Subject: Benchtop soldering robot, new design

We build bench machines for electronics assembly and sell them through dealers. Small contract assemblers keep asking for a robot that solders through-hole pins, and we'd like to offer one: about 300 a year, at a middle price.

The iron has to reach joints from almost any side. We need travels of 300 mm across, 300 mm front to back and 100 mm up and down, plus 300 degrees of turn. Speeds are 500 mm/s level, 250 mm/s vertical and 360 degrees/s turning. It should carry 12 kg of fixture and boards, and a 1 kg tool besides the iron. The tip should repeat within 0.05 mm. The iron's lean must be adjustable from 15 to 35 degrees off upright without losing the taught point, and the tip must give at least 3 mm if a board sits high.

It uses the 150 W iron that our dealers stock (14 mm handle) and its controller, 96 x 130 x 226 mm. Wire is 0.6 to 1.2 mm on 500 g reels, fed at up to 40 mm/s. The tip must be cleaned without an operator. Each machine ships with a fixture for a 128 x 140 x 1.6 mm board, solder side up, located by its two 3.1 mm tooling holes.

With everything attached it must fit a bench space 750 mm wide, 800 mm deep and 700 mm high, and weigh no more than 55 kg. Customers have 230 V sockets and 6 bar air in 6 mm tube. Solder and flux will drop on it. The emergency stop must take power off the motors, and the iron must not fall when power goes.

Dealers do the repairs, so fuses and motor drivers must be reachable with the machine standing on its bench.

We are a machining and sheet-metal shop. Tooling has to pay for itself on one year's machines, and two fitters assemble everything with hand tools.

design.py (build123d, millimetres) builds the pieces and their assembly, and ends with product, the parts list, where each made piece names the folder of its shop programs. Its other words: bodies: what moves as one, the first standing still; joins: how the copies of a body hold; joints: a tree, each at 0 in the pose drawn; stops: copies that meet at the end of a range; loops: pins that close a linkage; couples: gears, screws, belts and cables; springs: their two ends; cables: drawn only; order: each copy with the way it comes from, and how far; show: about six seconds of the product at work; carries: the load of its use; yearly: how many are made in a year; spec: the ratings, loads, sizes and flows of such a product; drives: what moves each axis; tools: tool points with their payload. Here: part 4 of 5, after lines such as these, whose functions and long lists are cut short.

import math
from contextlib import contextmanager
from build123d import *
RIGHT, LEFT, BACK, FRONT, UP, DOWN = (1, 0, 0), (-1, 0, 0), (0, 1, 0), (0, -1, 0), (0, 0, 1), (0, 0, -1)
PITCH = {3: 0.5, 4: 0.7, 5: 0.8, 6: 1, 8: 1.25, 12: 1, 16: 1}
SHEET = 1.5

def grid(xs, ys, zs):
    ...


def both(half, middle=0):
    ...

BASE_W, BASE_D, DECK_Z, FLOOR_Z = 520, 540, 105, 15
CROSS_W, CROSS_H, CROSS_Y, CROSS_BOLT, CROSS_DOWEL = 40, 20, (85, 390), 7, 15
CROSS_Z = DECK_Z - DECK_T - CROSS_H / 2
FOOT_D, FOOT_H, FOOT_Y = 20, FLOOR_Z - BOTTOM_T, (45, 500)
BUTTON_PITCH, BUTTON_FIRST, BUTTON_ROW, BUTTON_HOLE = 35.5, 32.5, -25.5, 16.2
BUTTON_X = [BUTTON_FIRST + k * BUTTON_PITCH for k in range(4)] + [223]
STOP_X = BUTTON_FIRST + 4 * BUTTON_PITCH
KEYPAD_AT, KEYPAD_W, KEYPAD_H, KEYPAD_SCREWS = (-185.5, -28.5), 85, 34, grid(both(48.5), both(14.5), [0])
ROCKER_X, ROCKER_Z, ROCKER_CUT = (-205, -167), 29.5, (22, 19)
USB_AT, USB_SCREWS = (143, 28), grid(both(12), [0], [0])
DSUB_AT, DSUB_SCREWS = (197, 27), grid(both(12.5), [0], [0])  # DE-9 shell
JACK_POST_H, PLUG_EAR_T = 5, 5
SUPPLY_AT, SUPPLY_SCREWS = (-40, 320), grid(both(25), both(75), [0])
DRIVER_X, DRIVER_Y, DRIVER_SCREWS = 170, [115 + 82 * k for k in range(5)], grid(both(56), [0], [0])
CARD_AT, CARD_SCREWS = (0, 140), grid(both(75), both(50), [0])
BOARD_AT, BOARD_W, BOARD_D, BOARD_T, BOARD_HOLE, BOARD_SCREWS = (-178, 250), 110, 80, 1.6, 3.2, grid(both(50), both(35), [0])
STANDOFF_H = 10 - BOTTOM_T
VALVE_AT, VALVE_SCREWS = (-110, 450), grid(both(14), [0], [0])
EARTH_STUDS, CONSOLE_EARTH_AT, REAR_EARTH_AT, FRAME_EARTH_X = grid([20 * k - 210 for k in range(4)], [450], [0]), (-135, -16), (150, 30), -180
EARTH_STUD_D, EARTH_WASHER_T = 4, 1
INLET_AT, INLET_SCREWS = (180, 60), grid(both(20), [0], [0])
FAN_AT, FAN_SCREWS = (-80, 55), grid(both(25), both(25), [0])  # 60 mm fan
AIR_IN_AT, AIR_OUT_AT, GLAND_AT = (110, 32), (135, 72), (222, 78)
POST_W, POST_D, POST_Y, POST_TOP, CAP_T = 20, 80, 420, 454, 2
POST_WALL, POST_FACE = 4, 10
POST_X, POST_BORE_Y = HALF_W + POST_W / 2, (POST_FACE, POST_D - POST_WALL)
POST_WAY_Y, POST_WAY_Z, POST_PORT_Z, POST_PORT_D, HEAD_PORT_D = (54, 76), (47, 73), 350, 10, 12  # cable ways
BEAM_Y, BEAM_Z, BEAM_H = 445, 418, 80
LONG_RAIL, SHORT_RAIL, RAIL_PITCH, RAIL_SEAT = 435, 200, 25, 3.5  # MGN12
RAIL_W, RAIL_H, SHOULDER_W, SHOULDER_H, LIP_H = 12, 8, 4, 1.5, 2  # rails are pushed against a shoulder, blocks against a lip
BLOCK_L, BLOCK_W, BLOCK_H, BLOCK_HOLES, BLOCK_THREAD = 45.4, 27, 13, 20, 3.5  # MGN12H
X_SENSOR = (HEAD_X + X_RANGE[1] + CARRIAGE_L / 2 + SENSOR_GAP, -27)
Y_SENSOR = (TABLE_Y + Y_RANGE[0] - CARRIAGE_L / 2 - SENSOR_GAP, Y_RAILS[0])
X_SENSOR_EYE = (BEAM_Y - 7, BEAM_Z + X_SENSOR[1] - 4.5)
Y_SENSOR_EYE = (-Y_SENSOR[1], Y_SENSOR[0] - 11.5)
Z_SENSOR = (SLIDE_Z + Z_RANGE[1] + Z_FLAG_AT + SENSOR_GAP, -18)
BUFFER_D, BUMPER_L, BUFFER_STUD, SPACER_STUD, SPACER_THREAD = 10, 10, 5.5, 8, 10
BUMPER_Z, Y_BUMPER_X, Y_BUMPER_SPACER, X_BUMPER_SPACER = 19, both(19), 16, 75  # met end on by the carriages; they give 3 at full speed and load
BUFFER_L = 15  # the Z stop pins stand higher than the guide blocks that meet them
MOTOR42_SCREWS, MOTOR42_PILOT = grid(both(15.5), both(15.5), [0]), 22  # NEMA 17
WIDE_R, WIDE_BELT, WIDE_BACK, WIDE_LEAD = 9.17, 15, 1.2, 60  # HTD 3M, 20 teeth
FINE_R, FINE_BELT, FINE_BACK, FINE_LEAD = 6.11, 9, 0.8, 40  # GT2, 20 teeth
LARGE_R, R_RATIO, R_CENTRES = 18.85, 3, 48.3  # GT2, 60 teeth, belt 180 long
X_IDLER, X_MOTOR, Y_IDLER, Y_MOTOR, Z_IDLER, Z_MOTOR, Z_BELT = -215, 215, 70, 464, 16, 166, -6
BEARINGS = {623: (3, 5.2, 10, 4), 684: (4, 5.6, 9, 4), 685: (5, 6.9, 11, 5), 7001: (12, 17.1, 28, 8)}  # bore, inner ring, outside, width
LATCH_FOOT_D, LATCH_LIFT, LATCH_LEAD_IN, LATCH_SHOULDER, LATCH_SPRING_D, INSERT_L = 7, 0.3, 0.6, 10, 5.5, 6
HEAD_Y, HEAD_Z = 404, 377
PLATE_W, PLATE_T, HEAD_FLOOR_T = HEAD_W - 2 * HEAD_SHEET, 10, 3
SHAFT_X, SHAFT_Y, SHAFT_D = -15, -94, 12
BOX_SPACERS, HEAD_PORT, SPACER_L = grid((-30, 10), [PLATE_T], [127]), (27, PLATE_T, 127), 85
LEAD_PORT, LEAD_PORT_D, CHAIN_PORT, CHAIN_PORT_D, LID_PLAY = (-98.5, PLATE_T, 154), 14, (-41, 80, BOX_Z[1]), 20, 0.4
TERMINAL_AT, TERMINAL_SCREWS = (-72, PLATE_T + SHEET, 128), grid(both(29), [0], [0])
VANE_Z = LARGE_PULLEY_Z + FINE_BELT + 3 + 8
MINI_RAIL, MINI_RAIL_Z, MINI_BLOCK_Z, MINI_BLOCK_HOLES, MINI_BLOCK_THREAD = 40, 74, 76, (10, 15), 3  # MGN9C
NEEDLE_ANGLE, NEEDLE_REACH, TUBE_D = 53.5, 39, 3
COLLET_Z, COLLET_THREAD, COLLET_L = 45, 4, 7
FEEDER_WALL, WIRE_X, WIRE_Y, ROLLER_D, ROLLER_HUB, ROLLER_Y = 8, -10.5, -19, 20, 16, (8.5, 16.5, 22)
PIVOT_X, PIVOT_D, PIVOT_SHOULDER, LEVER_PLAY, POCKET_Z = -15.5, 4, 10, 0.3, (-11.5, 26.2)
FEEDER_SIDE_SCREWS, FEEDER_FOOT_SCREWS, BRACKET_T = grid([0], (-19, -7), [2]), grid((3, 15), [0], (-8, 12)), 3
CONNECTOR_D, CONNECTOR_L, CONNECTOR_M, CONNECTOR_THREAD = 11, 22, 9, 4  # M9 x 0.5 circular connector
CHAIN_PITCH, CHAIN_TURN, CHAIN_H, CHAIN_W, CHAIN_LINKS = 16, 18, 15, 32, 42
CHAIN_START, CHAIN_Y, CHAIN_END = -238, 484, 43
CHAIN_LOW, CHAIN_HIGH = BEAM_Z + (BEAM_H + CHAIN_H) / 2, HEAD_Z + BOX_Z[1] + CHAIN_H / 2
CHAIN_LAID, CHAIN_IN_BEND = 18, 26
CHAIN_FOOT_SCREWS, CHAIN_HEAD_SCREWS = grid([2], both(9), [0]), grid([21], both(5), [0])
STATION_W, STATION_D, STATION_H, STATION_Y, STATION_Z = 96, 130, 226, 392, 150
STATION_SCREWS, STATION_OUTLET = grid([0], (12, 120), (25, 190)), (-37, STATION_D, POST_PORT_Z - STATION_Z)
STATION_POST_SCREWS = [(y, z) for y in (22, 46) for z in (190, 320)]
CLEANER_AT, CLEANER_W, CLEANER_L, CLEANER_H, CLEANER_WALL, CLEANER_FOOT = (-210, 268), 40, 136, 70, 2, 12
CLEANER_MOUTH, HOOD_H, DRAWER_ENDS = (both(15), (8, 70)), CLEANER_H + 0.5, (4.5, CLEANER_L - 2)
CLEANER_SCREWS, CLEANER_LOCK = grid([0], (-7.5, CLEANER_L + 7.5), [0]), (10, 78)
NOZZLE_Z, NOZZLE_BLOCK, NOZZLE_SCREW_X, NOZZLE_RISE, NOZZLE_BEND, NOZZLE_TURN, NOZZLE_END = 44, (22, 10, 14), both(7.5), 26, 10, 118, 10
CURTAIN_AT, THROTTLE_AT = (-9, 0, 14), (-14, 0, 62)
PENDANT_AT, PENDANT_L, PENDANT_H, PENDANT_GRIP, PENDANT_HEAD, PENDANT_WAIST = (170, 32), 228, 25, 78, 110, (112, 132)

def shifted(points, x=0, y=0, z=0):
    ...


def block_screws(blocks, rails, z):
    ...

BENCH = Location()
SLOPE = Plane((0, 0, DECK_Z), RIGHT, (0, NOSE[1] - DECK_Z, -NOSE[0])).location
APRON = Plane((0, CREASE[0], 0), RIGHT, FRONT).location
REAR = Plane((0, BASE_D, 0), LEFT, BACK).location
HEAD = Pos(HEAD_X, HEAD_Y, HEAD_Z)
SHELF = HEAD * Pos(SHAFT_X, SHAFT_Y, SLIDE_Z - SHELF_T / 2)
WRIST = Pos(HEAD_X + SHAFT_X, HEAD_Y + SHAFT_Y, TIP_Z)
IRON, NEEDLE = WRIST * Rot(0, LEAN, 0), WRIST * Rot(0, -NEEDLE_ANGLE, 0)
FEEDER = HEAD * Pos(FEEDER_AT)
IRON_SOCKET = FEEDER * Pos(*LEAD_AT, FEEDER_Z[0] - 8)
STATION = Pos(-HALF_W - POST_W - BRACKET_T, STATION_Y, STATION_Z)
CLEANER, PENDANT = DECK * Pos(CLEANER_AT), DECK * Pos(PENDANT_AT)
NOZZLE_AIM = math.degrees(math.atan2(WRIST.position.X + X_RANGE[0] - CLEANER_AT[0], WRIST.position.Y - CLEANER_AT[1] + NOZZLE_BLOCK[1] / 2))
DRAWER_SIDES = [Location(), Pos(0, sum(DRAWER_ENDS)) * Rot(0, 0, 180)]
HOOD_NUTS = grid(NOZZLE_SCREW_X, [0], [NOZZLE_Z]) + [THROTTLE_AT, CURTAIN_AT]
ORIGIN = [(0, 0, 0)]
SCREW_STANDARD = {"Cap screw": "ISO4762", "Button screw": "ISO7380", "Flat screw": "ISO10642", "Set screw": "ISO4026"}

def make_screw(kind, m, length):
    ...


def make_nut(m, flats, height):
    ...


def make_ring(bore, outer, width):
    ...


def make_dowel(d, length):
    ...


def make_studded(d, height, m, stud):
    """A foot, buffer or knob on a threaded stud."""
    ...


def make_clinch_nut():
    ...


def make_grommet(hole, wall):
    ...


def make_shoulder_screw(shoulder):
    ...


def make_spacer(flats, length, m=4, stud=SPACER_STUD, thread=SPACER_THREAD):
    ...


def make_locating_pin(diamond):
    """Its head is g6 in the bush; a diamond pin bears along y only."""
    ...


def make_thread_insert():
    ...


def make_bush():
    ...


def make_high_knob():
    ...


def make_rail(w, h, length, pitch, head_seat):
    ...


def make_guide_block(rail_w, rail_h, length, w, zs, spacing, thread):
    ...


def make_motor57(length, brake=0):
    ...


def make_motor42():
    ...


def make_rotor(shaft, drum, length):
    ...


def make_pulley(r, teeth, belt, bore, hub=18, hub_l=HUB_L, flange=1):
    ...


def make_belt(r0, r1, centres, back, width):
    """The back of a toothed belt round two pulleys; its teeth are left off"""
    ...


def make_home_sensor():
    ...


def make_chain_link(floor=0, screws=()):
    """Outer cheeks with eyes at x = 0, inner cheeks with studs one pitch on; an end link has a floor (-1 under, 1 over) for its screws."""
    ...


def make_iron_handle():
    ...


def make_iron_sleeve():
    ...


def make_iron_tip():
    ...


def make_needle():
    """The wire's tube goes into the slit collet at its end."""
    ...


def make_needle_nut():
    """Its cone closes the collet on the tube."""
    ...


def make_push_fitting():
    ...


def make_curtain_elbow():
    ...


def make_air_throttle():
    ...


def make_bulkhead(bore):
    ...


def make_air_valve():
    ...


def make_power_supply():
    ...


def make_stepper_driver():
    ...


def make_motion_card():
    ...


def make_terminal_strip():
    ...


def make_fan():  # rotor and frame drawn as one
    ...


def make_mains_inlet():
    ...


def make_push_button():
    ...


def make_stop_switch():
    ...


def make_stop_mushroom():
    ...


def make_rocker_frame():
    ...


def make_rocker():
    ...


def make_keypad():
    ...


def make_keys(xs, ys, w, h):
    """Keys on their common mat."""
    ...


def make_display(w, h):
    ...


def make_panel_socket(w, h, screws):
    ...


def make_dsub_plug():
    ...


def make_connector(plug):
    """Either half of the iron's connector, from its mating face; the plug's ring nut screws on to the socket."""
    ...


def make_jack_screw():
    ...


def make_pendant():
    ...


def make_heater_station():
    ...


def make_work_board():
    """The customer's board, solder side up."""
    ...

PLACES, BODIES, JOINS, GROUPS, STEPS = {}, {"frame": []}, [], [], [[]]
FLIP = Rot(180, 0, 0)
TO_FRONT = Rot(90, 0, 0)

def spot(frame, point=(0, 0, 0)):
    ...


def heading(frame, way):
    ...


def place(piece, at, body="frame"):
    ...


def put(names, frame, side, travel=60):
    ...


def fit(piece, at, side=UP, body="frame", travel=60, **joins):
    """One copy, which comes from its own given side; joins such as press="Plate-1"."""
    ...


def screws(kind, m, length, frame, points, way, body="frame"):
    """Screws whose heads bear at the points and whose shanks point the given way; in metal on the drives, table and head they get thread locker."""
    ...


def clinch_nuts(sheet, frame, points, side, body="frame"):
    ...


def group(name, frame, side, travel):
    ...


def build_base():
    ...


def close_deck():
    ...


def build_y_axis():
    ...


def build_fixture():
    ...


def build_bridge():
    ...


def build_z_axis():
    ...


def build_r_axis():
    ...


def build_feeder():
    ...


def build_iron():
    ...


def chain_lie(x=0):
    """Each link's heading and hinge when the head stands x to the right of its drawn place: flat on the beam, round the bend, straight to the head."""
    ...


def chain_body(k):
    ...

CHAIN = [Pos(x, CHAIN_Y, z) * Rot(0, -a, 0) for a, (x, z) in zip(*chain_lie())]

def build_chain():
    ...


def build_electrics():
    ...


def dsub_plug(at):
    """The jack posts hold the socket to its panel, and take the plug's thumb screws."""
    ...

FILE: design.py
def build_accessories():
    fit("Station bracket", STATION, LEFT)
    screws("Button", 4, 8, STATION, [(0, POST_Y - STATION_Y + y, z - STATION_Z) for y, z in STATION_POST_SCREWS], RIGHT)
    face = STATION * Pos(-BRACKET_T - STATION_W / 2, 1) * TO_FRONT
    put([place("Heater station", STATION), place("Station display", face * Pos(1, 179))] + [place("Station key", face * Pos(x, 160)) for x in (-16, 0, 16)], STATION, LEFT)
    screws("Button", 4, 10, STATION, shifted(STATION_SCREWS, BRACKET_T), LEFT)
    fit("Iron plug", STATION * Plane(STATION_OUTLET, z_dir=BACK).location)
    with group("hood", BENCH, UP, 20):
        hood = fit("Cleaner hood", CLEANER)
        clinch_nuts(hood, CLEANER, shifted(HOOD_NUTS, y=SHEET), BACK)
        clinch_nuts(hood, CLEANER, [(*CLEANER_LOCK, HOOD_H + SHEET)], UP)
    screws("Button", 3, 8, CLEANER, shifted(CLEANER_SCREWS, z=SHEET), DOWN)
    at = CLEANER * Pos(0, 0, NOZZLE_Z)
    with group("nozzle", BENCH, UP, 60):
        block = fit("Nozzle block", at, FRONT)
        fit("Nozzle pipe", at * Pos(0, -NOZZLE_BLOCK[1] / 2, 1) * Rot(0, 0, -NOZZLE_AIM), glue=block)
        fit("Push fitting", at * Pos(0, -NOZZLE_BLOCK[1] / 2, -NOZZLE_BLOCK[2] / 2) * FLIP, travel=10)
    screws("Cap", 3, 14, at, grid(NOZZLE_SCREW_X, [-NOZZLE_BLOCK[1]], [0]), BACK)
    fit("Curtain elbow", CLEANER * Pos(CURTAIN_AT) * TO_FRONT)
    at = CLEANER * Pos(THROTTLE_AT) * TO_FRONT
    fit("Air throttle", at)
    screws("Cap", 3, 14, at, [(0, 0, 10)], DOWN)
    with group("drawer", BENCH, RIGHT, 60):
        drawer = fit("Waste drawer", CLEANER, RIGHT, rests="Left deck-1")
        for end in DRAWER_SIDES:
            fit("Drawer plug", CLEANER * end * Pos(0, DRAWER_ENDS[0]), FRONT, press=drawer)
    screws("Button", 3, 6, CLEANER, [(*CLEANER_LOCK, HOOD_H + SHEET + 1.5)], DOWN)
    parts = [("Pendant screen", 178, 1.5), ("Function keys", 100, 0.6), ("Number keys", 42, 0.6)]
    with group("pendant", BENCH, UP, 60):
        pendant, *membranes = put([place("Pendant", PENDANT)] + [place(piece, PENDANT * Pos(0, y, PENDANT_H - sunk)) for piece, y, sunk in parts], BENCH, UP)
        JOINS.extend([[pendant, "Right deck-1", "rests"], *([name, pendant, "glue"] for name in membranes)])
        dsub_plug(PENDANT * Pos(0, 0, PENDANT_H / 2) * TO_FRONT)


for stage in (build_base, build_y_axis, build_electrics, build_bridge, build_z_axis, build_r_axis, build_feeder, build_chain, close_deck, build_iron, build_fixture, build_accessories):
    stage()


# ---- Pieces
AL, AL_PROFILE, AL_SHEET, STEEL, STAINLESS = "aluminium 6061-T6", "aluminium 6063-T6", "aluminium 5052-H32", "steel DC01", "stainless steel 303"
SILVER, DECK_GREY, BLACK_AL = "#cdd2d7 anodised", "#989ea9 anodised", "#1b1d20 anodised"
WHITE, GREY, BLACK = "#e1e5e8 paint", "#b9beb9 paint", "#1d1f22 paint"
MAKERS, PIECES = {}, {}


def made(material, finish, *names):
    for name in names:
        folder = name.lower().replace(" ", "_")
        MAKERS[name], PIECES[name] = (globals()["make_" + folder],), {"folder": folder, "material": material, "finish": finish}


def bought(name, maker, what, finish="steel", material="steel", **more):
    MAKERS[name], PIECES[name] = maker, {"bought": what, "finish": finish, "material": material, **more}


def threads(m, points, way, depth, male=False, pitch=None):
    return [{"male": male, "d": m, "pitch": pitch or PITCH[m], "from": list(p), "to": list(Vector(p) + Vector(way) * depth)} for p in points]


made(AL, "#a4aab0 anodised", "Left side", "Right side")
made(AL, DECK_GREY, "Left deck", "Y bed", "Right deck")
made("mild steel S235", "zinc steel", "Cross member", "Arc nut")
made(STEEL, WHITE, "Console", "Rear panel", "Head cover", "Head cap")
made("galvanised steel DX51D", "zinc steel", "Bottom plate")
made(AL_PROFILE, SILVER, "Left post", "Right post", "Beam", "Beam cover", "Y side strip")
made(AL_SHEET, SILVER, "Post cap", "Short post cap", "Y end cap", "Angle arc")
made("structural steel S355", "#c9ced3 paint", "Y cover")
made(AL, SILVER, "Y carriage", "X carriage", "Z slide", "Tensioner", "Idler", "Z idler", "X belt clamp", "Y belt clamp", "Z belt clamp", "Y end block", "Table", "Corner stop", "Head plate")
made(AL, SILVER, "R shelf", "R housing", "R sensor post", "Shaft hub", "Iron plate", "Iron holder", "Feeder body", "Pinch lever", "Nozzle block", "Belt pad", "Z belt pad", "Z tensioner")
made("alloy steel 42CrMo4", "blackened steel", "Idler pin", "Z idler pin")
made(STAINLESS, "stainless steel", "Pinch pin", "Outer spacer", "Inner spacer", "Pulley spacer", "Stop collar", "Needle rod", "Swivel", "Spool spindle")
made("stainless steel 304", "stainless steel", "Home flag", "R vane", "Needle link", "Nozzle pipe")
made("alloy steel 42CrMo4", "steel", "R shaft")
made("brass C360", "brass", "Inlet guide", "Outlet guide")
made("steel C45", "blackened steel", "Feed roller")
made("spring steel", "steel", "Iron spring", "Pinch spring", "Latch spring")
made(STEEL, GREY, "Rear box", "Rear box lid", "Feeder bracket", "Feeder cover")
made("structural steel S355", "#4d5550 paint", "Spool arm")
made(STEEL, "#4d5550 paint", "Station bracket")
made(STEEL, BLACK, "Cleaner hood")
made(AL_PROFILE, BLACK_AL, "Waste drawer")
made(AL_SHEET, BLACK_AL, "Head floor")
made("phenolic laminate", "#6e3418 plastic", "Nest plate")
made("phenolic laminate", "#b85a16 plastic", "Fixture")
made("acetal (POM)", "black plastic", "Fixture handle", "Board latch")
made("acetal (POM)", "#dfe2e0 plastic", "Lead clamp")
made("silicone", "black rubber", "Drawer plug")
made("FR4", "green plastic", "Interface board")

for name in PLACES:
    kind, _, size = name.rpartition(" M")
    if kind in SCREW_STANDARD:
        bought(name, (make_screw, kind, *map(int, size.split("x"))), f"{SCREW_STANDARD[kind]} M{size}")
for size, (bore, split, outside, width) in BEARINGS.items():
    what = "angular contact ball bearing 7001 C 2RZ, of a matched pair DB with light preload" if size == 7001 else f"BEARING {size}"
    bought(f"Inner ring {size}", (make_ring, bore, split, width), what)
    bought(f"Outer ring {size}", (make_ring, split + 0.1, outside, width), what)
for d, length in ((3, 12), (4, 12), (4, 28)):
    bought(f"Dowel {d}x{length}", (make_dowel, d, length), f"hardened dowel pin ISO 8734, {d} m6 x {length}")
bought("Lead clamp screw", (make_screw, "Set screw", 3, 16), "nylon set screw M3 x 16", "grey plastic", "PA6", threads=threads(3, ORIGIN, DOWN, 16, True))
bought("Earth stud", (make_dowel, EARTH_STUD_D, 10), "STUD M4x10")
bought("Round pin", (make_locating_pin, False), "hardened locating pin, round head 5, shank 4")
bought("Diamond pin", (make_locating_pin, True), "hardened locating pin, diamond head 5, shank 4")
bought("Fixture bush", (make_bush,), "hardened bush DIN 179 A5 x 8")
bought("Thread insert", (make_thread_insert,), "screw-in thread insert M3, M5 outside, 6 long", "brass", "brass", threads=threads(5, ORIGIN, DOWN, INSERT_L, True) + threads(3, ORIGIN, DOWN, INSERT_L))
bought("Clinch nut", (make_clinch_nut,), "CLINCH M3")
bought("Stop nut", (make_nut, 3, 5.5, 1.5), "ISO4035 M3")
bought("Shaft nut", (make_nut, 12, 18, 6), "ISO4035 M12x1")
bought("Fan nut", (make_nut, 4, 7, 3.2), "ISO4032 M4")
bought("Earth nut", (make_nut, 4, 7, 3.2), "ISO4032 M4")
bought("Gland nut", (make_nut, 12, 15, 3), "gland locknut M12x1.5", threads=threads(12, ORIGIN, UP, 3, pitch=1.5))
bought("Panel nut", (make_nut, 16, 19, 3), "panel nut M16x1", threads=threads(16, ORIGIN, UP, 3))
bought("Standoff", (make_ring, 3, 4.2, 10), "STANDOFF M3x10")
bought("Earth washer", (make_ring, 4.3, 8, EARTH_WASHER_T), "toothed lock washer DIN 6798 A4.3")
bought("Post grommet", (make_grommet, POST_PORT_D, POST_WALL), "cable grommet for a 10 mm hole", "black rubber", "rubber")
bought("Head grommet", (make_grommet, HEAD_PORT_D, PLATE_T + SHEET), "sleeve grommet for a 12 mm hole", "black rubber", "rubber")
bought("Lead grommet", (make_grommet, LEAD_PORT_D, SHEET), "cable grommet for a 14 mm hole", "black rubber", "rubber")
bought("Chain grommet", (make_grommet, CHAIN_PORT_D, SHEET), "cable grommet for a 20 mm hole", "black rubber", "rubber")
for name, flats, length in (("Lid spacer", 7, SPACER_L), *((f"Bumper spacer {length}", 8, length) for length in (Y_BUMPER_SPACER, X_BUMPER_SPACER))):
    bought(name, (make_spacer, flats, length), f"hexagon spacer M4 x {length}, male-female", threads=threads(4, ORIGIN, DOWN, SPACER_STUD, True) + threads(4, [(0, 0, length)], DOWN, SPACER_THREAD))
for name, shoulder in (("Pivot screw", PIVOT_SHOULDER), ("Latch screw", LATCH_SHOULDER)):
    bought(name, (make_shoulder_screw, shoulder), f"shoulder screw 4 x {shoulder:.0f}, M3", threads=threads(3, ORIGIN, DOWN, 5, True))
bought("Foot", (make_studded, FOOT_D, FOOT_H, 6, 12), "rubber machine foot 20 x 13 on a steel M6 stud", "black rubber", grams=11, threads=threads(6, ORIGIN, DOWN, 12, True))
for name, length, grams, what in (("Buffer", BUFFER_L, 5, "steel stop pin 6 with an M4 stud and a urethane sleeve 10 x 15, Shore A 90"), ("Bumper", BUMPER_L, 3, "urethane bumper 10 x 10, Shore A 90, on a steel M4 stud")):
    bought(name, (make_studded, BUFFER_D, length, 4, BUFFER_STUD), what, "black rubber", grams=grams, threads=threads(4, ORIGIN, DOWN, BUFFER_STUD, True))
bought("Pressure knob", (make_studded, 10, 12, 5, 10), "knurled thumb screw M5 x 10", "blackened steel", threads=threads(5, ORIGIN, DOWN, 10, True))
bought("High knob", (make_high_knob,), "knurled thumb screw M3 x 6, high type", "blackened steel", threads=threads(3, ORIGIN, DOWN, 6, True))

GUIDE, MINI_GUIDE = "miniature linear guide MGN12H", "miniature linear guide MGN9C"
bought("Long rail", (make_rail, RAIL_W, RAIL_H, LONG_RAIL, RAIL_PITCH, RAIL_SEAT), GUIDE, grams=276)
bought("Short rail", (make_rail, RAIL_W, RAIL_H, SHORT_RAIL, RAIL_PITCH, RAIL_SEAT), GUIDE, grams=130)
bought("Guide block", (make_guide_block, RAIL_W, RAIL_H, BLOCK_L, BLOCK_W, (3, BLOCK_H), (BLOCK_HOLES, BLOCK_HOLES), BLOCK_THREAD), GUIDE, grams=54, threads=threads(3, block_screws([0], [0], BLOCK_H), DOWN, BLOCK_THREAD))
bought("Mini rail", (make_rail, 9, 6.5, MINI_RAIL, 20, 3), MINI_GUIDE, grams=15)
bought("Mini block", (make_guide_block, 9, 6.5, 28.9, 20, (2, 10), MINI_BLOCK_HOLES, MINI_BLOCK_THREAD), MINI_GUIDE, grams=16, threads=threads(3, grid(*[both(s / 2) for s in MINI_BLOCK_HOLES], [10]), DOWN, MINI_BLOCK_THREAD))

AXIS_MOTOR, Z_STEPPER, SMALL_MOTOR = "stepper motor NEMA 23 x 56, 1.2 N m, 2.8 A", "stepper motor NEMA 23 x 45, 0.7 N m, 2 A, with 24 V power-off brake", "stepper motor NEMA 17 x 38, 0.4 N m, 1.5 A"
bought("Axis motor", (make_motor57, 56), AXIS_MOTOR, BLACK, grams=490)
bought("Axis rotor", (make_rotor, 8, 30, 56), AXIS_MOTOR, grams=220)
bought("Z motor", (make_motor57, 45, 30), Z_STEPPER, BLACK, grams=640)
bought("Z rotor", (make_rotor, 8, 30, 45), Z_STEPPER, grams=160)
bought("Small motor", (make_motor42,), SMALL_MOTOR, BLACK, grams=215, threads=threads(3, MOTOR42_SCREWS, DOWN, 4.5))
bought("Small rotor", (make_rotor, 5, 22, 38), SMALL_MOTOR, grams=65)
for name, sizes, what in (("Axis pulley", (WIDE_R, 20, WIDE_BELT, 8), "HTD 3M, 20 teeth, bore 8"), ("Z pulley", (FINE_R, 20, FINE_BELT, 8), "GT2, 20 teeth, bore 8"), ("R pulley", (FINE_R, 20, FINE_BELT, 5), "GT2, 20 teeth, bore 5"), ("Large pulley", (LARGE_R, 20 * R_RATIO, FINE_BELT, SHAFT_D, 25, 8, 0), "GT2, 60 teeth, bore 12, without flanges")):
    bought(name, (make_pulley, *sizes), "timing pulley " + what, "aluminium", "aluminium", threads=threads(4, [(sizes[3] / 2 - 1, 0, 4)], RIGHT, 7))
bought("X belt", (make_belt, WIDE_R, WIDE_R, X_MOTOR - X_IDLER, WIDE_BACK, WIDE_BELT), "open timing belt HTD 3M, 15 wide, cut to 308 teeth", "black rubber", "rubber")
bought("Y belt", (make_belt, WIDE_R, WIDE_R, Y_MOTOR - Y_IDLER, WIDE_BACK, WIDE_BELT), "open timing belt HTD 3M, 15 wide, cut to 284 teeth", "black rubber", "rubber")
bought("Z belt", (make_belt, FINE_R, FINE_R, Z_MOTOR - Z_IDLER, FINE_BACK, FINE_BELT), "open timing belt GT2, 9 wide, cut to 171 teeth", "black rubber", "rubber")
bought("R belt", (make_belt, LARGE_R, FINE_R, R_CENTRES, FINE_BACK, FINE_BELT), "endless timing belt 180-2GT-9", "black rubber", "rubber")
for name, sizes in (("Chain foot", (-1, CHAIN_FOOT_SCREWS)), ("Chain link", ()), ("Chain head", (1, CHAIN_HEAD_SCREWS))):
    bought(name, (make_chain_link, *sizes), "cable chain 10 x 25, R 50, with tie combs in its end links", "#1e2428 plastic", "PA6")
bought("Home sensor", (make_home_sensor,), "slotted optical sensor 24 V NPN, 5 mm slot", "black plastic", "PC", grams=4)

SOLDERING_IRON, HEATER_STATION = "robot soldering iron 150 W, high-frequency heater with thermocouple", "soldering temperature controller 230 V 150 W, 50 to 500 C, with fuse and over-temperature cut-out"
bought("Iron handle", (make_iron_handle,), SOLDERING_IRON, "aluminium", "stainless steel 304", grams=70)
bought("Iron sleeve", (make_iron_sleeve,), SOLDERING_IRON, "#77704c paint", "stainless steel 304", grams=9)
bought("Iron tip", (make_iron_tip,), SOLDERING_IRON, "blackened steel", "copper", grams=4)
bought("Heater station", (make_heater_station,), HEATER_STATION, "#161918 paint", grams=2600, threads=threads(4, STATION_SCREWS, LEFT, 9) + threads(CONNECTOR_M, [STATION_OUTLET], BACK, CONNECTOR_THREAD, True, 0.5))
bought("Station display", (make_display, 30, 14), HEATER_STATION, "#4a1510 plastic", "PC", grams=1)
bought("Station key", (make_dowel, 11, 2.5), HEATER_STATION, "#3f78b0 plastic", "ABS", grams=1)
bought("Iron socket", (make_connector, False), "cable socket M9, 5 poles", "black plastic", "PA6", grams=8, threads=threads(CONNECTOR_M, ORIGIN, DOWN, CONNECTOR_THREAD, True, 0.5))
bought("Iron plug", (make_connector, True), "keyed plug M9, 5 poles", "black plastic", "PA6", grams=8, threads=threads(CONNECTOR_M, ORIGIN, UP, CONNECTOR_THREAD + 1, pitch=0.5))
for name, maker in (("Needle", make_needle), ("Needle nut", make_needle_nut)):
    bought(name, (maker,), "solder wire needle for 0.6 to 1.2 mm wire, with a collet for 3 mm tube", "stainless steel", "stainless steel 304", threads=threads(5, [(0, 0, COLLET_Z)], UP, COLLET_THREAD, name == "Needle", 0.5))
bought("Push fitting", (make_push_fitting,), "push-in fitting M5 for 3 mm tube", "chrome", "brass", threads=threads(5, ORIGIN, DOWN, 4, True))
bought("Curtain elbow", (make_curtain_elbow,), "push-in elbow M3 for 3 mm tube, with a 0.6 orifice", "chrome", "brass", threads=threads(3, ORIGIN, DOWN, 3, True))
bought("Air throttle", (make_air_throttle,), "in-line air throttle for 3 mm tube", "#2b3640 plastic", "PBT-GF30", grams=12)
bought("Air inlet", (make_bulkhead, 6), "bulkhead push-in union for 6 mm tube", "chrome", "brass", grams=20, threads=threads(12, ORIGIN, DOWN, 8, True, 1.5))
bought("Gland", (make_bulkhead, 6.4), "GLAND M12", "black plastic", "PA6")
bought("Air valve", (make_air_valve,), "2/2 solenoid valve 24 V 3 W, 8 bar, with a 6 mm inlet and a twin 3 mm outlet fitting", "aluminium", "aluminium", grams=110)

bought("Power supply", (make_power_supply,), "enclosed power supply 230 V to 24 V 14.6 A 350 W", "aluminium", "aluminium", grams=760, threads=threads(4, SUPPLY_SCREWS, UP, 6))
bought("Stepper driver", (make_stepper_driver,), "stepper driver 20 to 50 V, 4.2 A peak, with a brake output", BLACK, "aluminium", grams=280)
bought("Motion card", (make_motion_card,), "five-axis motion card 24 V 5 W with USB and RS232", "green plastic", "FR4", grams=190)
bought("Terminal strip", (make_terminal_strip,), "24-way plug-in terminal strip 8 A", "green plastic", "PA6", grams=30)
bought("Fan", (make_fan,), "fan 60 x 20, 24 V 2 W", "black plastic", "PBT-GF30", grams=50)
bought("Mains inlet", (make_mains_inlet,), "IEC C14 inlet 250 V 6 A with fuse and filter", "black plastic", "PA6 V0", grams=60)
bought("Push button", (make_push_button,), "metal push button 16 mm, 24 V 2 A", "stainless steel", grams=18, threads=threads(16, ORIGIN, DOWN, 16, True))
EMERGENCY_STOP, ROCKER, KEYPAD, TEACH_PENDANT, PENDANT_CORD = "emergency stop button 16 mm, 2 NC, 24 V 3 A", "lit rocker switch 250 V 10 A", "operating panel of the motion card, 5 V", "teach pendant of the motion card, 5 V", "DE-9 plug of the pendant's cord"
bought("Stop switch", (make_stop_switch,), EMERGENCY_STOP, "#d9d2b8 plastic", "PA6", grams=14, threads=threads(16, ORIGIN, DOWN, 16, True))
bought("Stop mushroom", (make_stop_mushroom,), EMERGENCY_STOP, "#c4121c plastic", "PC", grams=4)
bought("Rocker frame", (make_rocker_frame,), ROCKER, "black plastic", "PA6 V0", grams=8)
bought("Mains rocker", (make_rocker,), ROCKER, "#7d1418 plastic", "PC V0", grams=1)
bought("Heater rocker", (make_rocker,), ROCKER, "#1f7a1c plastic", "PC V0", grams=1)
bought("Keypad", (make_keypad,), KEYPAD, "#a9b1c0 plastic", "ABS", grams=45, threads=threads(3, shifted(KEYPAD_SCREWS, z=-SHEET), DOWN, 6))
bought("Keypad display", (make_display, 24, 11), KEYPAD, "#4c565e plastic", "PC", grams=1)
bought("Program keys", (make_keys, (-9, 0, 9), [0], 7.5, 8), KEYPAD, "#d0916c plastic", "PC", grams=1)
bought("Jog keys", (make_keys, (-10, 0, 10), both(6.5), 8.5, 11), KEYPAD, "#8fb6e8 plastic", "PC", grams=1)
bought("Feed keys", (make_keys, [0], both(5), 8, 8), KEYPAD, "#d0916c plastic", "PC", grams=1)
bought("USB socket", (make_panel_socket, 14.4, 7.4, USB_SCREWS), "USB-A panel socket", "black plastic", "PVC", grams=10, threads=threads(3, shifted(USB_SCREWS, z=-SHEET), DOWN, 7))
bought("Pendant socket", (make_panel_socket, 18, 9.4, DSUB_SCREWS), "DE-9 panel socket", grams=10, threads=threads(3, shifted(DSUB_SCREWS, z=-SHEET), DOWN, 7))
bought("Pendant plug", (make_dsub_plug,), PENDANT_CORD, "black plastic", "PVC", grams=20)
bought("Jack screw", (make_jack_screw,), "D-sub thumb screw M3", "blackened steel", grams=3, threads=threads(3, [(0, 0, 1 - PLUG_EAR_T)], DOWN, 4, True))
bought("Jack post", (make_spacer, 5, JACK_POST_H, 3, 7, 4), "D-sub jack post M3", "chrome", threads=threads(3, ORIGIN, DOWN, 7, True) + threads(3, [(0, 0, JACK_POST_H)], DOWN, 4))
bought("Pendant", (make_pendant,), TEACH_PENDANT, "#454d56 plastic", "ABS", grams=430, threads=threads(3, shifted(DSUB_SCREWS, z=PENDANT_H / 2), BACK, 8))
bought("Pendant screen", (make_display, 88, 74), TEACH_PENDANT, "#7f8589 plastic", "PC", grams=5)
bought("Function keys", (make_keys, [12 * k - 24 for k in range(5)], (-17, 0, 17), 10, 14), TEACH_PENDANT, "#8ea9cf plastic", "PC", grams=4)
bought("Number keys", (make_keys, [12 * k - 24 for k in range(5)], (-22.5, -7.5, 7.5, 22.5), 10, 12), TEACH_PENDANT, "#b08064 plastic", "PC", grams=4)
bought("Work board", (make_work_board,), "customer's circuit board 128 x 140", "#4f7f62 plastic", "FR4", grams=70, prop=True)


def copies(name):
    maker, *sizes = MAKERS[name]
    shape = maker(*sizes)
    return [at * shape for at in PLACES[name]]


# ---- Cables and hoses
CABLES = []


def cable(d, colour, *corners, radius=None):
    """A cable along straight runs with rounded corners; a corner is a point on the frame, or (body, point).

    Motor, brake, sensor and signal cables have several cores in one sheath; their plugs and ties are left off
    """
    corners = [(c[0], Vector(c[1])) if isinstance(c[0], str) else ("frame", Vector(c)) for c in corners]
    runs = [b - a for (_, a), (_, b) in zip(corners, corners[1:])]
    wanted = [0] + [(radius or 3.3 * d) * math.tan(math.radians(a.get_angle(b)) / 2) for a, b in zip(runs, runs[1:])] + [0]
    room = [min(1, run.length / max(a + b, 1e-9)) for run, a, b in zip(runs, wanted, wanted[1:])]
    through = [(*corners[0], runs[0])]
    for k, (body, point) in enumerate(corners[1:-1]):
        back = wanted[k + 1] * min(room[k : k + 2])
        through += [(body, point - runs[k].normalized() * back, runs[k]), (body, point + runs[k + 1].normalized() * back, runs[k + 1])]
    through.append((*corners[-1], runs[-1]))
    through = [a for a, b in zip(through, through[1:]) if (a[1] - b[1]).length > 1.5] + through[-1:]
    CABLES.append({"d": d, "finish": colour + " plastic", "through": [[body, spot(BENCH, p), heading(BENCH, way.normalized())] for body, p, way in through]})


def pair(d, *corners):
    """A red lead and its black return, side by side."""
    for side, colour in ((-1, "red"), (1, "black")):
        cable(d, colour, *shifted([c[1] if isinstance(c[0], str) else c for c in corners], 0.8 * side * d))


def on(body, frame, *points):
    return [(body, spot(frame, p)) for p in points]


def hop(start, end, z, *via):
    """Up from one terminal, across at height z, and down to another."""
    return [start, *[(*p[:2], z) for p in (start, *via, end)], end]


def up_the_chain(lane, port_x, low, lift=0):
    """From the top of the left post through every link, and down through the rear box's grommet."""
    links = [(chain_body(k), spot(CHAIN[k], (0, lane, lift))) for k in range(CHAIN_LAID, CHAIN_LINKS)]
    drop = grid([CHAIN_PORT[0] + port_x], [CHAIN_PORT[1] + lane / 2], (CHAIN_HIGH - HEAD_Z - lift, low))
    return [(-RISER_X - lift, CHAIN_Y + lane, CHAIN_LOW + lift), *links, *on("head", HEAD, *drop)]


# Terminals and runs inside the base
RISER_X, LOOM_Z, HIGH_LOOM_Z, POWER_PLUG_H = POST_X + 3, 58, 68, 10
SUPPLY_TERMINALS = dict(zip(("live", "neutral", "earth", "minus", "plus"), grid([SUPPLY_AT[0] + x for x in (-42, -32, -22, 15, 35)], [SUPPLY_AT[1] - 100], [FLOOR_Z + 16])))
FEED_DRIVER, R_DRIVER, Z_DRIVER, X_DRIVER, Y_DRIVER = DRIVER_Y
INLET_STUD, UNITS_STUD, PANELS_STUD, FRAME_STUD, CONSOLE_STUD = ((x + 3, y, FLOOR_Z + EARTH_WASHER_T + 3.2) for x, y, *_ in (*EARTH_STUDS, CONSOLE_EARTH_AT))
BOARD_PLUGS = {"supply": (-48, -20), "drivers": (48, -20), "brake": (-50, 12), "ready": (-37.5, 35), "reset": (-24, 35), "stop": (-9, 35), "card": (18, 35), "valve": (50, 22), "fan": (50, 8)}


def at_driver(y, x):
    return (DRIVER_X + x, y - 32, FLOOR_Z + 18)


def at_card(x, y):
    return (CARD_AT[0] + x, CARD_AT[1] + y, FLOOR_Z + STANDOFF_H + 12)


def at_board(plug, y=0, z=1):
    return (BOARD_AT[0] + BOARD_PLUGS[plug][0], BOARD_AT[1] + BOARD_PLUGS[plug][1] + y, FLOOR_Z + STANDOFF_H + BOARD_T + z)


def at_terminal(x, y, z=0):
    """The last run to the head's terminal strip, from y behind it."""
    return on("head", HEAD, (TERMINAL_AT[0] + x, y, TERMINAL_AT[2] + z), (TERMINAL_AT[0] + x, TERMINAL_AT[1] + 14, TERMINAL_AT[2] + z))


def down_to(end, z=LOOM_Z):
    return [(*end[:2], z), end]


def wire_mains():
    inlet = lambda x, z: on("frame", REAR * Pos(INLET_AT), (x, z, -35), (x, z, -50))
    rocker = lambda k, x, z: on("frame", APRON * Pos(ROCKER_X[k], ROCKER_Z), (x, z, -18), (x, z, -34))
    cable(2.5, "brown", *inlet(7, 0), (-212, 30, LOOM_Z), *rocker(0, -7, 4)[::-1])
    cable(2.5, "brown", *rocker(0, 5, 4), (-200, 30, 50), *down_to(SUPPLY_TERMINALS["live"], 50))
    cable(2.5, "brown", *rocker(0, 5, -3), *rocker(1, -5, -3)[::-1])
    cable(2.5, "blue", *inlet(-7, 0), *down_to(SUPPLY_TERMINALS["neutral"]))
    cable(2.5, "green", inlet(0, -8)[0], *down_to(INLET_STUD, INLET_AT[1] - 8))
    cable(2.5, "green", *hop(UNITS_STUD, SUPPLY_TERMINALS["earth"], 52))
    cable(2.5, "green", *hop(PANELS_STUD, CONSOLE_STUD, 56))
    cable(2.5, "green", *down_to(PANELS_STUD, 45)[::-1], *on("frame", REAR * Pos(REAR_EARTH_AT), (3, 0, -30), (3, 0, -SHEET - EARTH_WASHER_T - 3.2)))
    cable(2.5, "green", *hop(FRAME_STUD, (FRAME_EARTH_X + 3, CROSS_Y[1], CROSS_Z - CROSS_H / 2 - 1.5), 42))
    cable(2.5, "blue", *rocker(0, -7, -5), (-208, 30, 46), *down_to(SUPPLY_TERMINALS["neutral"], 46))  # the rockers' lamps
    cable(2.5, "blue", *rocker(1, 7, -5), (-160, 30, 46), *down_to(SUPPLY_TERMINALS["neutral"], 46))
    # The heater station's cord, stripped to its three cores inside the base
    sheath_end = (-GLAND_AT[0], 470, GLAND_AT[1])
    cable(2.5, "brown", *rocker(1, 5, 4), (-162, 30, 62), (-GLAND_AT[0], 420, 62), (-GLAND_AT[0], 450, GLAND_AT[1]), sheath_end)
    cable(2.5, "blue", *down_to(SUPPLY_TERMINALS["neutral"], 66)[::-1], (-GLAND_AT[0], 420, 66), (-GLAND_AT[0], 450, GLAND_AT[1]), sheath_end)
    cable(2.5, "green", UNITS_STUD, (*UNITS_STUD[:2], 45), (-GLAND_AT[0], 445, GLAND_AT[1]), sheath_end)
    cable(6.4, "black", sheath_end, (-GLAND_AT[0], 590, GLAND_AT[1]), (-268, 590, 95), (-300, 590, 190), (-340, 570, 190), (-340, STATION_Y + STATION_D, 190))


def wire_base():
    cable(3, "red", *hop(SUPPLY_TERMINALS["plus"], at_board("supply", 2.5, POWER_PLUG_H), 54))
    cable(3, "black", *hop(SUPPLY_TERMINALS["minus"], at_board("supply", -2.5, POWER_PLUG_H), 54))
    cable(4, "grey", *hop(at_board("card"), at_card(0, 47), 54))
    for k, y in enumerate(DRIVER_Y):
        for side, colour in ((1, "red"), (-1, "black")):
            cable(2, colour, *hop(at_board("drivers", 2.5 * side, POWER_PLUG_H), at_driver(y, 35 + 2.5 * side), HIGH_LOOM_Z))
        cable(3, "grey", *hop(at_card(72, 14 * k - 28), at_driver(y, -30), 63))
    for x, end in zip(BUTTON_X, [at_card(8 * k + 6, -47) for k in range(4)] + [at_board("reset")]):
        pair(1.5, *on("frame", SLOPE, (x, BUTTON_ROW, -26), (x, BUTTON_ROW, -41)), (x, 30, LOOM_Z), *down_to(end))
    pair(1.5, *hop(at_board("ready"), at_driver(Z_DRIVER, -18), HIGH_LOOM_Z))
    cable(4, "yellow", *on("frame", SLOPE, (STOP_X, BUTTON_ROW, -30), (STOP_X, BUTTON_ROW, -42)), (STOP_X, 30, LOOM_Z), *down_to(at_board("stop")))
    cable(4, "grey", *on("frame", SLOPE * Pos(KEYPAD_AT), (30, 0, -10), (30, 0, -38)), (KEYPAD_AT[0] + 30, 30, LOOM_Z), *down_to(at_card(-50, -47)))
    for at, x in ((USB_AT, 50), (DSUB_AT, 60)):
        cable(4, "grey", *on("frame", APRON * Pos(at), (0, 0, -12), (0, 0, -40)), (at[0] - 30, 40, 52), *down_to(at_card(x, -47), 52))
    pair(1.5, *hop(at_board("valve"), (*VALVE_AT, FLOOR_Z + 42), HIGH_LOOM_Z))
    pair(1.5, *on("frame", REAR * Pos(FAN_AT), (0, 0, -21.5), (0, 0, -130)), *down_to(at_board("fan"), FAN_AT[1]))
    cable(5, "black", (33, Y_MOTOR, 46), (70, Y_MOTOR, 46), (100, 450, LOOM_Z), *down_to(at_driver(Y_DRIVER, 10)))
    cable(2.5, "black", (-Y_SENSOR[1], Y_SENSOR[0] - 3.5, DECK_Z + 3.5), (*Y_SENSOR_EYE, DECK_Z + 3.5), (*Y_SENSOR_EYE, LOOM_Z), *down_to(at_card(-10, -47)))
    cable(5, "black", (X_MOTOR + 33, 529, BEAM_Z), (POST_X, 529, BEAM_Z), (POST_X, 529, POST_PORT_Z), (POST_X, 478, POST_PORT_Z), (RISER_X, 488, LOOM_Z), (205, 488, LOOM_Z), *down_to(at_driver(X_DRIVER, 10)))
    cable(2.5, "black", (X_SENSOR[0] + 3.5, *X_SENSOR_EYE), (RISER_X, *X_SENSOR_EYE), (RISER_X, 481, 120), (RISER_X, 481, LOOM_Z), (220, 481, LOOM_Z), *down_to(at_card(40, 47)))

def wire_head():
    riser = lambda lane: CHAIN_Y + 2 + 0.82 * lane
    for lane, port_x, d, start in ((-9.5, -4, 4, at_driver(FEED_DRIVER, 10)), (-4.5, 0, 4, at_driver(R_DRIVER, 10)), (0.5, -4, 4, at_driver(Z_DRIVER, 10)), (10, -4, 3, at_card(-40, 47))):
        cable(d, "black", start, (*start[:2], LOOM_Z + 4), (-150, 415, LOOM_Z + 4), (-220, riser(lane), LOOM_Z), (-RISER_X, riser(lane), LOOM_Z), *up_the_chain(lane, port_x, 180), *at_terminal(10 + lane, CHAIN_Y - HEAD_Y + lane, 3))
    cable(2.5, "grey", at_board("brake"), (*at_board("brake")[:2], LOOM_Z), (-195, 415, LOOM_Z), (-215, riser(-2), LOOM_Z + 3.3), (3.3 - RISER_X, riser(-2), LOOM_Z + 3.3), *up_the_chain(-2, 3.5, 180, -3.3), *at_terminal(0, 84, 3))
    cable(4, "black", *on("head", HEAD, (-27, 49.5, Z_MOTOR), (-80, 49.5, Z_MOTOR)), *at_terminal(-8, 49.5, 3))
    cable(3, "black", *on("head", FEEDER, (-22.7, 36, 0), (-25, 80, 0)), *at_terminal(-20, 46))
    under_motor = lambda x, z: on("head", HEAD, (HEAD_PORT[0] + x, 30, HEAD_PORT[2] + z), (HEAD_PORT[0] + x, 62, 113 + z), (-50, 62, 113 + z))
    cable(3.5, "black", *on("slide", SHELF, (24, R_CENTRES, -33), (44, R_CENTRES, -33)), *on("head", HEAD, (29, -85, 75), (29, -105, 110), (29, -70, 140), (28, -25, 125)), *under_motor(1, -2), *at_terminal(20, 42, -4))
    cable(2.5, "black", *on("slide", SHELF, (3.5, 22, VANE_Z + 5), (43, 22, VANE_Z + 5)), *on("head", HEAD, (32, -108, 150), (32, -80, 115), (26, -25, 129)), *under_motor(-1, 2), *at_terminal(14, 42, -4))
    cable(2.5, "black", *on("head", HEAD, (24.5, -8, Z_SENSOR[0]), (34, -8, Z_SENSOR[0]), (34, -14, 190), (29, -14, 129)), *under_motor(2, 2), *at_terminal(8, 42, -4))
    # The heater's cable stays in the machine; the iron comes off with its own lead and plug
    cable(4, "black", *on("frame", STATION * Pos(STATION_OUTLET), (0, CONNECTOR_L, 0), (0, CONNECTOR_L + 20, 0)), (-POST_X, STATION_Y + STATION_D + CONNECTOR_L + 20, POST_PORT_Z), (-POST_X, CHAIN_Y, POST_PORT_Z), (-RISER_X, riser(5.5), 400), *up_the_chain(5.5, 0, 178),
          *on("head", HEAD, (-100.5, 80, 156), (-100.5, 0, 156), (-112, -32, 155)), *on("head", IRON_SOCKET, (0, 0, CONNECTOR_L + 13), (0, 0, CONNECTOR_L)), radius=13)
    cable(4, "black", *on("head", IRON_SOCKET, (0, 0, -CONNECTOR_L), (0, 0, -CONNECTOR_L - 8)), *on("head", HEAD, (-100, -64, 80), (-110, -84, 58), (-80, -90, 26), (-42, -70, -8), (0, -50, -22), (32, -45, -12), (56, -70, 12)),
          *on("iron", IRON, (0, 0, 175), (0, 0, 137)), radius=16)
    # The solder wire's PTFE tube: its loop toward the front is the slack for Z and R
    cable(TUBE_D, "white", *on("head", FEEDER, (WIRE_X, WIRE_Y, -31), (WIRE_X, WIRE_Y, -58), (-42, -80, -94), (-20, -145, -153), (2, -185, -202), (-42, -175, -257)),
          *on("wrist", WRIST, (-144, -5, 69)), *on("iron", NEEDLE, (0, 0, 110), (0, 0, COLLET_Z + 1)), radius=120)


def wire_outside():
    plug = (*PENDANT_AT, DECK_Z + PENDANT_H / 2)
    cable(4.5, "black", (DSUB_AT[0], -79, DSUB_AT[1]), (DSUB_AT[0], -110, DSUB_AT[1] - 2), (235, -97, 30), (249, -76, 55), (232, -65, 80), (203, -58, 92), (174, -57, 103), (151, -42, 115), (156, -8, 130), (180, 10, 136), (213, 28, 135), (236, 68, 140), (256, 62, 112), (270, 30, 100),
          (268, -10, 30), (262, -56, 8), (221, -64, 68), (196, -52, 100), (plug[0], -36, plug[2]), (plug[0], plug[1] - 44, plug[2]), radius=40)
    valve_z, (x, y) = FLOOR_Z + 14, CLEANER_AT
    cable(6, "blue", (-AIR_IN_AT[0], BASE_D - 8, AIR_IN_AT[1]), (VALVE_AT[0], VALVE_AT[1] + 20, valve_z))
    feed = lambda side: [(VALVE_AT[0] + side, VALVE_AT[1] - 20, valve_z), (VALVE_AT[0] + side, 410, valve_z), (side - AIR_OUT_AT[0], 410, AIR_OUT_AT[1]), (side - AIR_OUT_AT[0], 582, AIR_OUT_AT[1])]
    cable(3, "#8d8d88", *feed(1.6), (-152, 582, 125), (-180, 560, 162), (-182, 535, 125), (-165, 500, 106), (x + 10, 450, 136), (x - 26, 430, 130), (x - 26, y + 40, DECK_Z + THROTTLE_AT[2]), (x - 26, y, DECK_Z + THROTTLE_AT[2]), radius=16)
    cable(3, "#8d8d88", *feed(-1.6), (-150, 582, 112), (-190, 520, 128), (x - 25, 440, 109), (x - 25, y + 40, 109), (x - 36, y - 7.5, DECK_Z + CURTAIN_AT[2]), (x + CURTAIN_AT[0] - 9, y - 7.5, DECK_Z + CURTAIN_AT[2]))
    cable(3, "#6f8fb8", *on("frame", CLEANER, (-20, -5, THROTTLE_AT[2] - 14), (-20, -5, 34), (-20, -24, 16), (0, -24, 14), (0, -5, 14), (0, -5, NOZZLE_Z - 17)))


for stage in (wire_mains, wire_base, wire_head, wire_outside):
    stage()


def chain_joint(k):
    return f"chain {k}"


def traverse(start, end, seconds, **others):
    """The head runs along the beam a link at a time, and the chain rolls with it; others: (from, to) of axes that move meanwhile."""
    count, rest, steps = math.ceil(abs(end - start) / CHAIN_PITCH), chain_lie()[0], []
    for share in (n / count for n in range(1, count + 1)):
        move = {axis: a + (b - a) * share for axis, (a, b) in {"X": (start, end), **others}.items()}
        now = chain_lie(move["X"])[0]
        move |= {chain_joint(k): now[k] - now[k - 1] - rest[k] + rest[k - 1] for k in range(CHAIN_LAID, CHAIN_LINKS - 2) if k != CHAIN_IN_BEND}
        steps.append({"move": move, "seconds": seconds / count, "steady": True})
    return steps


def solder(joint):
    return [{"move": {"Z": -20}, "seconds": 0.3}, {"move": {"feed": -40 * joint}, "seconds": 0.3}, {"move": {"Z": 0}, "seconds": 0.25}]


def joint(name, kind, on, moves, frame, point, axis, span=None, **more):
    return {"name": name, "type": kind, "on": on, "moves": moves, "at": spot(frame, point), "axis": heading(frame, axis), **({"range": list(span)} if span else {}), **more}


if __name__ == "__main__":
    assembly = Compound(children=[
        *copies("Left side"),  # Left side
        *copies("Right side"),  # Right side
        *copies("Left deck"),  # Left deck
        *copies("Y bed"),  # Y bed
        *copies("Right deck"),  # Right deck
        *copies("Cross member"),  # Cross member
        *copies("Arc nut"),  # Arc nut
        *copies("Console"),  # Console
        *copies("Rear panel"),  # Rear panel
        *copies("Head cover"),  # Head cover
        *copies("Head cap"),  # Head cap
        *copies("Bottom plate"),  # Bottom plate
        *copies("Left post"),  # Left post
        *copies("Right post"),  # Right post
        *copies("Beam"),  # Beam
        *copies("Beam cover"),  # Beam cover
        *copies("Y side strip"),  # Y side strip
        *copies("Post cap"),  # Post cap
        *copies("Short post cap"),  # Short post cap
        *copies("Y end cap"),  # Y end cap
        *copies("Angle arc"),  # Angle arc
        *copies("Y cover"),  # Y cover
        *copies("Y carriage"),  # Y carriage
        *copies("X carriage"),  # X carriage
        *copies("Z slide"),  # Z slide
        *copies("Tensioner"),  # Tensioner
        *copies("Idler"),  # Idler
        *copies("Z idler"),  # Z idler
        *copies("X belt clamp"),  # X belt clamp
        *copies("Y belt clamp"),  # Y belt clamp
        *copies("Z belt clamp"),  # Z belt clamp
        *copies("Y end block"),  # Y end block
        *copies("Table"),  # Table
        *copies("Corner stop"),  # Corner stop
        *copies("Head plate"),  # Head plate
        *copies("R shelf"),  # R shelf
        *copies("R housing"),  # R housing
        *copies("R sensor post"),  # R sensor post
        *copies("Shaft hub"),  # Shaft hub
        *copies("Iron plate"),  # Iron plate
        *copies("Iron holder"),  # Iron holder
        *copies("Feeder body"),  # Feeder body
        *copies("Pinch lever"),  # Pinch lever
        *copies("Nozzle block"),  # Nozzle block
        *copies("Belt pad"),  # Belt pad
        *copies("Z belt pad"),  # Z belt pad
        *copies("Z tensioner"),  # Z tensioner
        *copies("Idler pin"),  # Idler pin
        *copies("Z idler pin"),  # Z idler pin
        *copies("Pinch pin"),  # Pinch pin
        *copies("Outer spacer"),  # Outer spacer
        *copies("Inner spacer"),  # Inner spacer
        *copies("Pulley spacer"),  # Pulley spacer
        *copies("Stop collar"),  # Stop collar
        *copies("Needle rod"),  # Needle rod
        *copies("Swivel"),  # Swivel
        *copies("Spool spindle"),  # Spool spindle
        *copies("Home flag"),  # Home flag
        *copies("R vane"),  # R vane
        *copies("Needle link"),  # Needle link
        *copies("Nozzle pipe"),  # Nozzle pipe
        *copies("R shaft"),  # R shaft
        *copies("Inlet guide"),  # Inlet guide
        *copies("Outlet guide"),  # Outlet guide
        *copies("Feed roller"),  # Feed roller
        *copies("Iron spring"),  # Iron spring
        *copies("Pinch spring"),  # Pinch spring
        *copies("Latch spring"),  # Latch spring
        *copies("Rear box"),  # Rear box
        *copies("Rear box lid"),  # Rear box lid
        *copies("Feeder bracket"),  # Feeder bracket
        *copies("Feeder cover"),  # Feeder cover
        *copies("Spool arm"),  # Spool arm
        *copies("Station bracket"),  # Station bracket
        *copies("Cleaner hood"),  # Cleaner hood
        *copies("Waste drawer"),  # Waste drawer
        *copies("Head floor"),  # Head floor
        *copies("Nest plate"),  # Nest plate
        *copies("Fixture"),  # Fixture
        *copies("Fixture handle"),  # Fixture handle
        *copies("Board latch"),  # Board latch
        *copies("Lead clamp"),  # Lead clamp
        *copies("Drawer plug"),  # Drawer plug
        *copies("Interface board"),  # Interface board
        *copies("Cap screw M6x25"),  # Cap screw M6x25
        *copies("Cap screw M4x25"),  # Cap screw M4x25
        *copies("Cap screw M3x8"),  # Cap screw M3x8
        *copies("Button screw M3x8"),  # Button screw M3x8
        *copies("Set screw M4x5"),  # Set screw M4x5
        *copies("Cap screw M4x12"),  # Cap screw M4x12
        *copies("Set screw M3x10"),  # Set screw M3x10
        *copies("Button screw M3x6"),  # Button screw M3x6
        *copies("Cap screw M3x10"),  # Cap screw M3x10
        *copies("Flat screw M3x8"),  # Flat screw M3x8
        *copies("Cap screw M4x20"),  # Cap screw M4x20
        *copies("Button screw M4x10"),  # Button screw M4x10
        *copies("Button screw M3x10"),  # Button screw M3x10
        *copies("Cap screw M4x10"),  # Cap screw M4x10
        *copies("Button screw M4x8"),  # Button screw M4x8
        *copies("Button screw M4x25"),  # Button screw M4x25
        *copies("Button screw M4x6"),  # Button screw M4x6
        *copies("Cap screw M6x16"),  # Cap screw M6x16
        *copies("Cap screw M4x16"),  # Cap screw M4x16
        *copies("Cap screw M3x12"),  # Cap screw M3x12
        *copies("Cap screw M3x20"),  # Cap screw M3x20
        *copies("Set screw M3x6"),  # Set screw M3x6
        *copies("Set screw M4x6"),  # Set screw M4x6
        *copies("Cap screw M3x40"),  # Cap screw M3x40
        *copies("Flat screw M3x10"),  # Flat screw M3x10
        *copies("Cap screw M3x5"),  # Cap screw M3x5
        *copies("Button screw M4x30"),  # Button screw M4x30
        *copies("Cap screw M3x35"),  # Cap screw M3x35
        *copies("Cap screw M3x6"),  # Cap screw M3x6
        *copies("Set screw M3x5"),  # Set screw M3x5
        *copies("Button screw M4x16"),  # Button screw M4x16
        *copies("Cap screw M4x8"),  # Cap screw M4x8
        *copies("Flat screw M4x16"),  # Flat screw M4x16
        *copies("Flat screw M3x12"),  # Flat screw M3x12
        *copies("Cap screw M3x14"),  # Cap screw M3x14
        *copies("Inner ring 623"),  # Inner ring 623
        *copies("Outer ring 623"),  # Outer ring 623
        *copies("Inner ring 684"),  # Inner ring 684
        *copies("Outer ring 684"),  # Outer ring 684
        *copies("Inner ring 685"),  # Inner ring 685
        *copies("Outer ring 685"),  # Outer ring 685
        *copies("Inner ring 7001"),  # Inner ring 7001
        *copies("Outer ring 7001"),  # Outer ring 7001
        *copies("Dowel 3x12"),  # Dowel 3x12
        *copies("Dowel 4x12"),  # Dowel 4x12
        *copies("Dowel 4x28"),  # Dowel 4x28
        *copies("Lead clamp screw"),  # Lead clamp screw
        *copies("Earth stud"),  # Earth stud
        *copies("Round pin"),  # Round pin
        *copies("Diamond pin"),  # Diamond pin
        *copies("Fixture bush"),  # Fixture bush
        *copies("Thread insert"),  # Thread insert
        *copies("Clinch nut"),  # Clinch nut
        *copies("Stop nut"),  # Stop nut
        *copies("Shaft nut"),  # Shaft nut
        *copies("Fan nut"),  # Fan nut
        *copies("Earth nut"),  # Earth nut
        *copies("Gland nut"),  # Gland nut
        *copies("Panel nut"),  # Panel nut
        *copies("Standoff"),  # Standoff
        *copies("Earth washer"),  # Earth washer
        *copies("Post grommet"),  # Post grommet
        *copies("Head grommet"),  # Head grommet
        *copies("Lead grommet"),  # Lead grommet
        *copies("Chain grommet"),  # Chain grommet
        *copies("Lid spacer"),  # Lid spacer
        *copies("Bumper spacer 16"),  # Bumper spacer 16
        *copies("Bumper spacer 75"),  # Bumper spacer 75
        *copies("Pivot screw"),  # Pivot screw
        *copies("Latch screw"),  # Latch screw
        *copies("Foot"),  # Foot
        *copies("Buffer"),  # Buffer
        *copies("Bumper"),  # Bumper
        *copies("Pressure knob"),  # Pressure knob
        *copies("High knob"),  # High knob
        *copies("Long rail"),  # Long rail
        *copies("Short rail"),  # Short rail
        *copies("Guide block"),  # Guide block
        *copies("Mini rail"),  # Mini rail
        *copies("Mini block"),  # Mini block
        *copies("Axis motor"),  # Axis motor
        *copies("Axis rotor"),  # Axis rotor
        *copies("Z motor"),  # Z motor
        *copies("Z rotor"),  # Z rotor
        *copies("Small motor"),  # Small motor
        *copies("Small rotor"),  # Small rotor
        *copies("Axis pulley"),  # Axis pulley
        *copies("Z pulley"),  # Z pulley
        *copies("R pulley"),  # R pulley
        *copies("Large pulley"),  # Large pulley
        *copies("X belt"),  # X belt
        *copies("Y belt"),  # Y belt
        *copies("Z belt"),  # Z belt
        *copies("R belt"),  # R belt
        *copies("Chain foot"),  # Chain foot
        *copies("Chain link"),  # Chain link
        *copies("Chain head"),  # Chain head
        *copies("Home sensor"),  # Home sensor
        *copies("Iron handle"),  # Iron handle
        *copies("Iron sleeve"),  # Iron sleeve
        *copies("Iron tip"),  # Iron tip
        *copies("Heater station"),  # Heater station
        *copies("Station display"),  # Station display
        *copies("Station key"),  # Station key
        *copies("Iron socket"),  # Iron socket
        *copies("Iron plug"),  # Iron plug
        *copies("Needle"),  # Needle
        *copies("Needle nut"),  # Needle nut
        *copies("Push fitting"),  # Push fitting
        *copies("Curtain elbow"),  # Curtain elbow
        *copies("Air throttle"),  # Air throttle
        *copies("Air inlet"),  # Air inlet
        *copies("Gland"),  # Gland
        *copies("Air valve"),  # Air valve
        *copies("Power supply"),  # Power supply
        *copies("Stepper driver"),  # Stepper driver
        *copies("Motion card"),  # Motion card
        *copies("Terminal strip"),  # Terminal strip
        *copies("Fan"),  # Fan
        *copies("Mains inlet"),  # Mains inlet
        *copies("Push button"),  # Push button
        *copies("Stop switch"),  # Stop switch
        *copies("Stop mushroom"),  # Stop mushroom
        *copies("Rocker frame"),  # Rocker frame
        *copies("Mains rocker"),  # Mains rocker
        *copies("Heater rocker"),  # Heater rocker
        *copies("Keypad"),  # Keypad
        *copies("Keypad display"),  # Keypad display
        *copies("Program keys"),  # Program keys
        *copies("Jog keys"),  # Jog keys
        *copies("Feed keys"),  # Feed keys
        *copies("USB socket"),  # USB socket
        *copies("Pendant socket"),  # Pendant socket
        *copies("Pendant plug"),  # Pendant plug
        *copies("Jack screw"),  # Jack screw
        *copies("Jack post"),  # Jack post
        *copies("Pendant"),  # Pendant
        *copies("Pendant screen"),  # Pendant screen
        *copies("Function keys"),  # Function keys
        *copies("Number keys"),  # Number keys
        *copies("Work board"),  # Work board
    ])

product = {
    "name": "Benchtop soldering robot",
    "yearly": 300,
    "pieces": PIECES,
    "bodies": BODIES,
    "joins": JOINS,
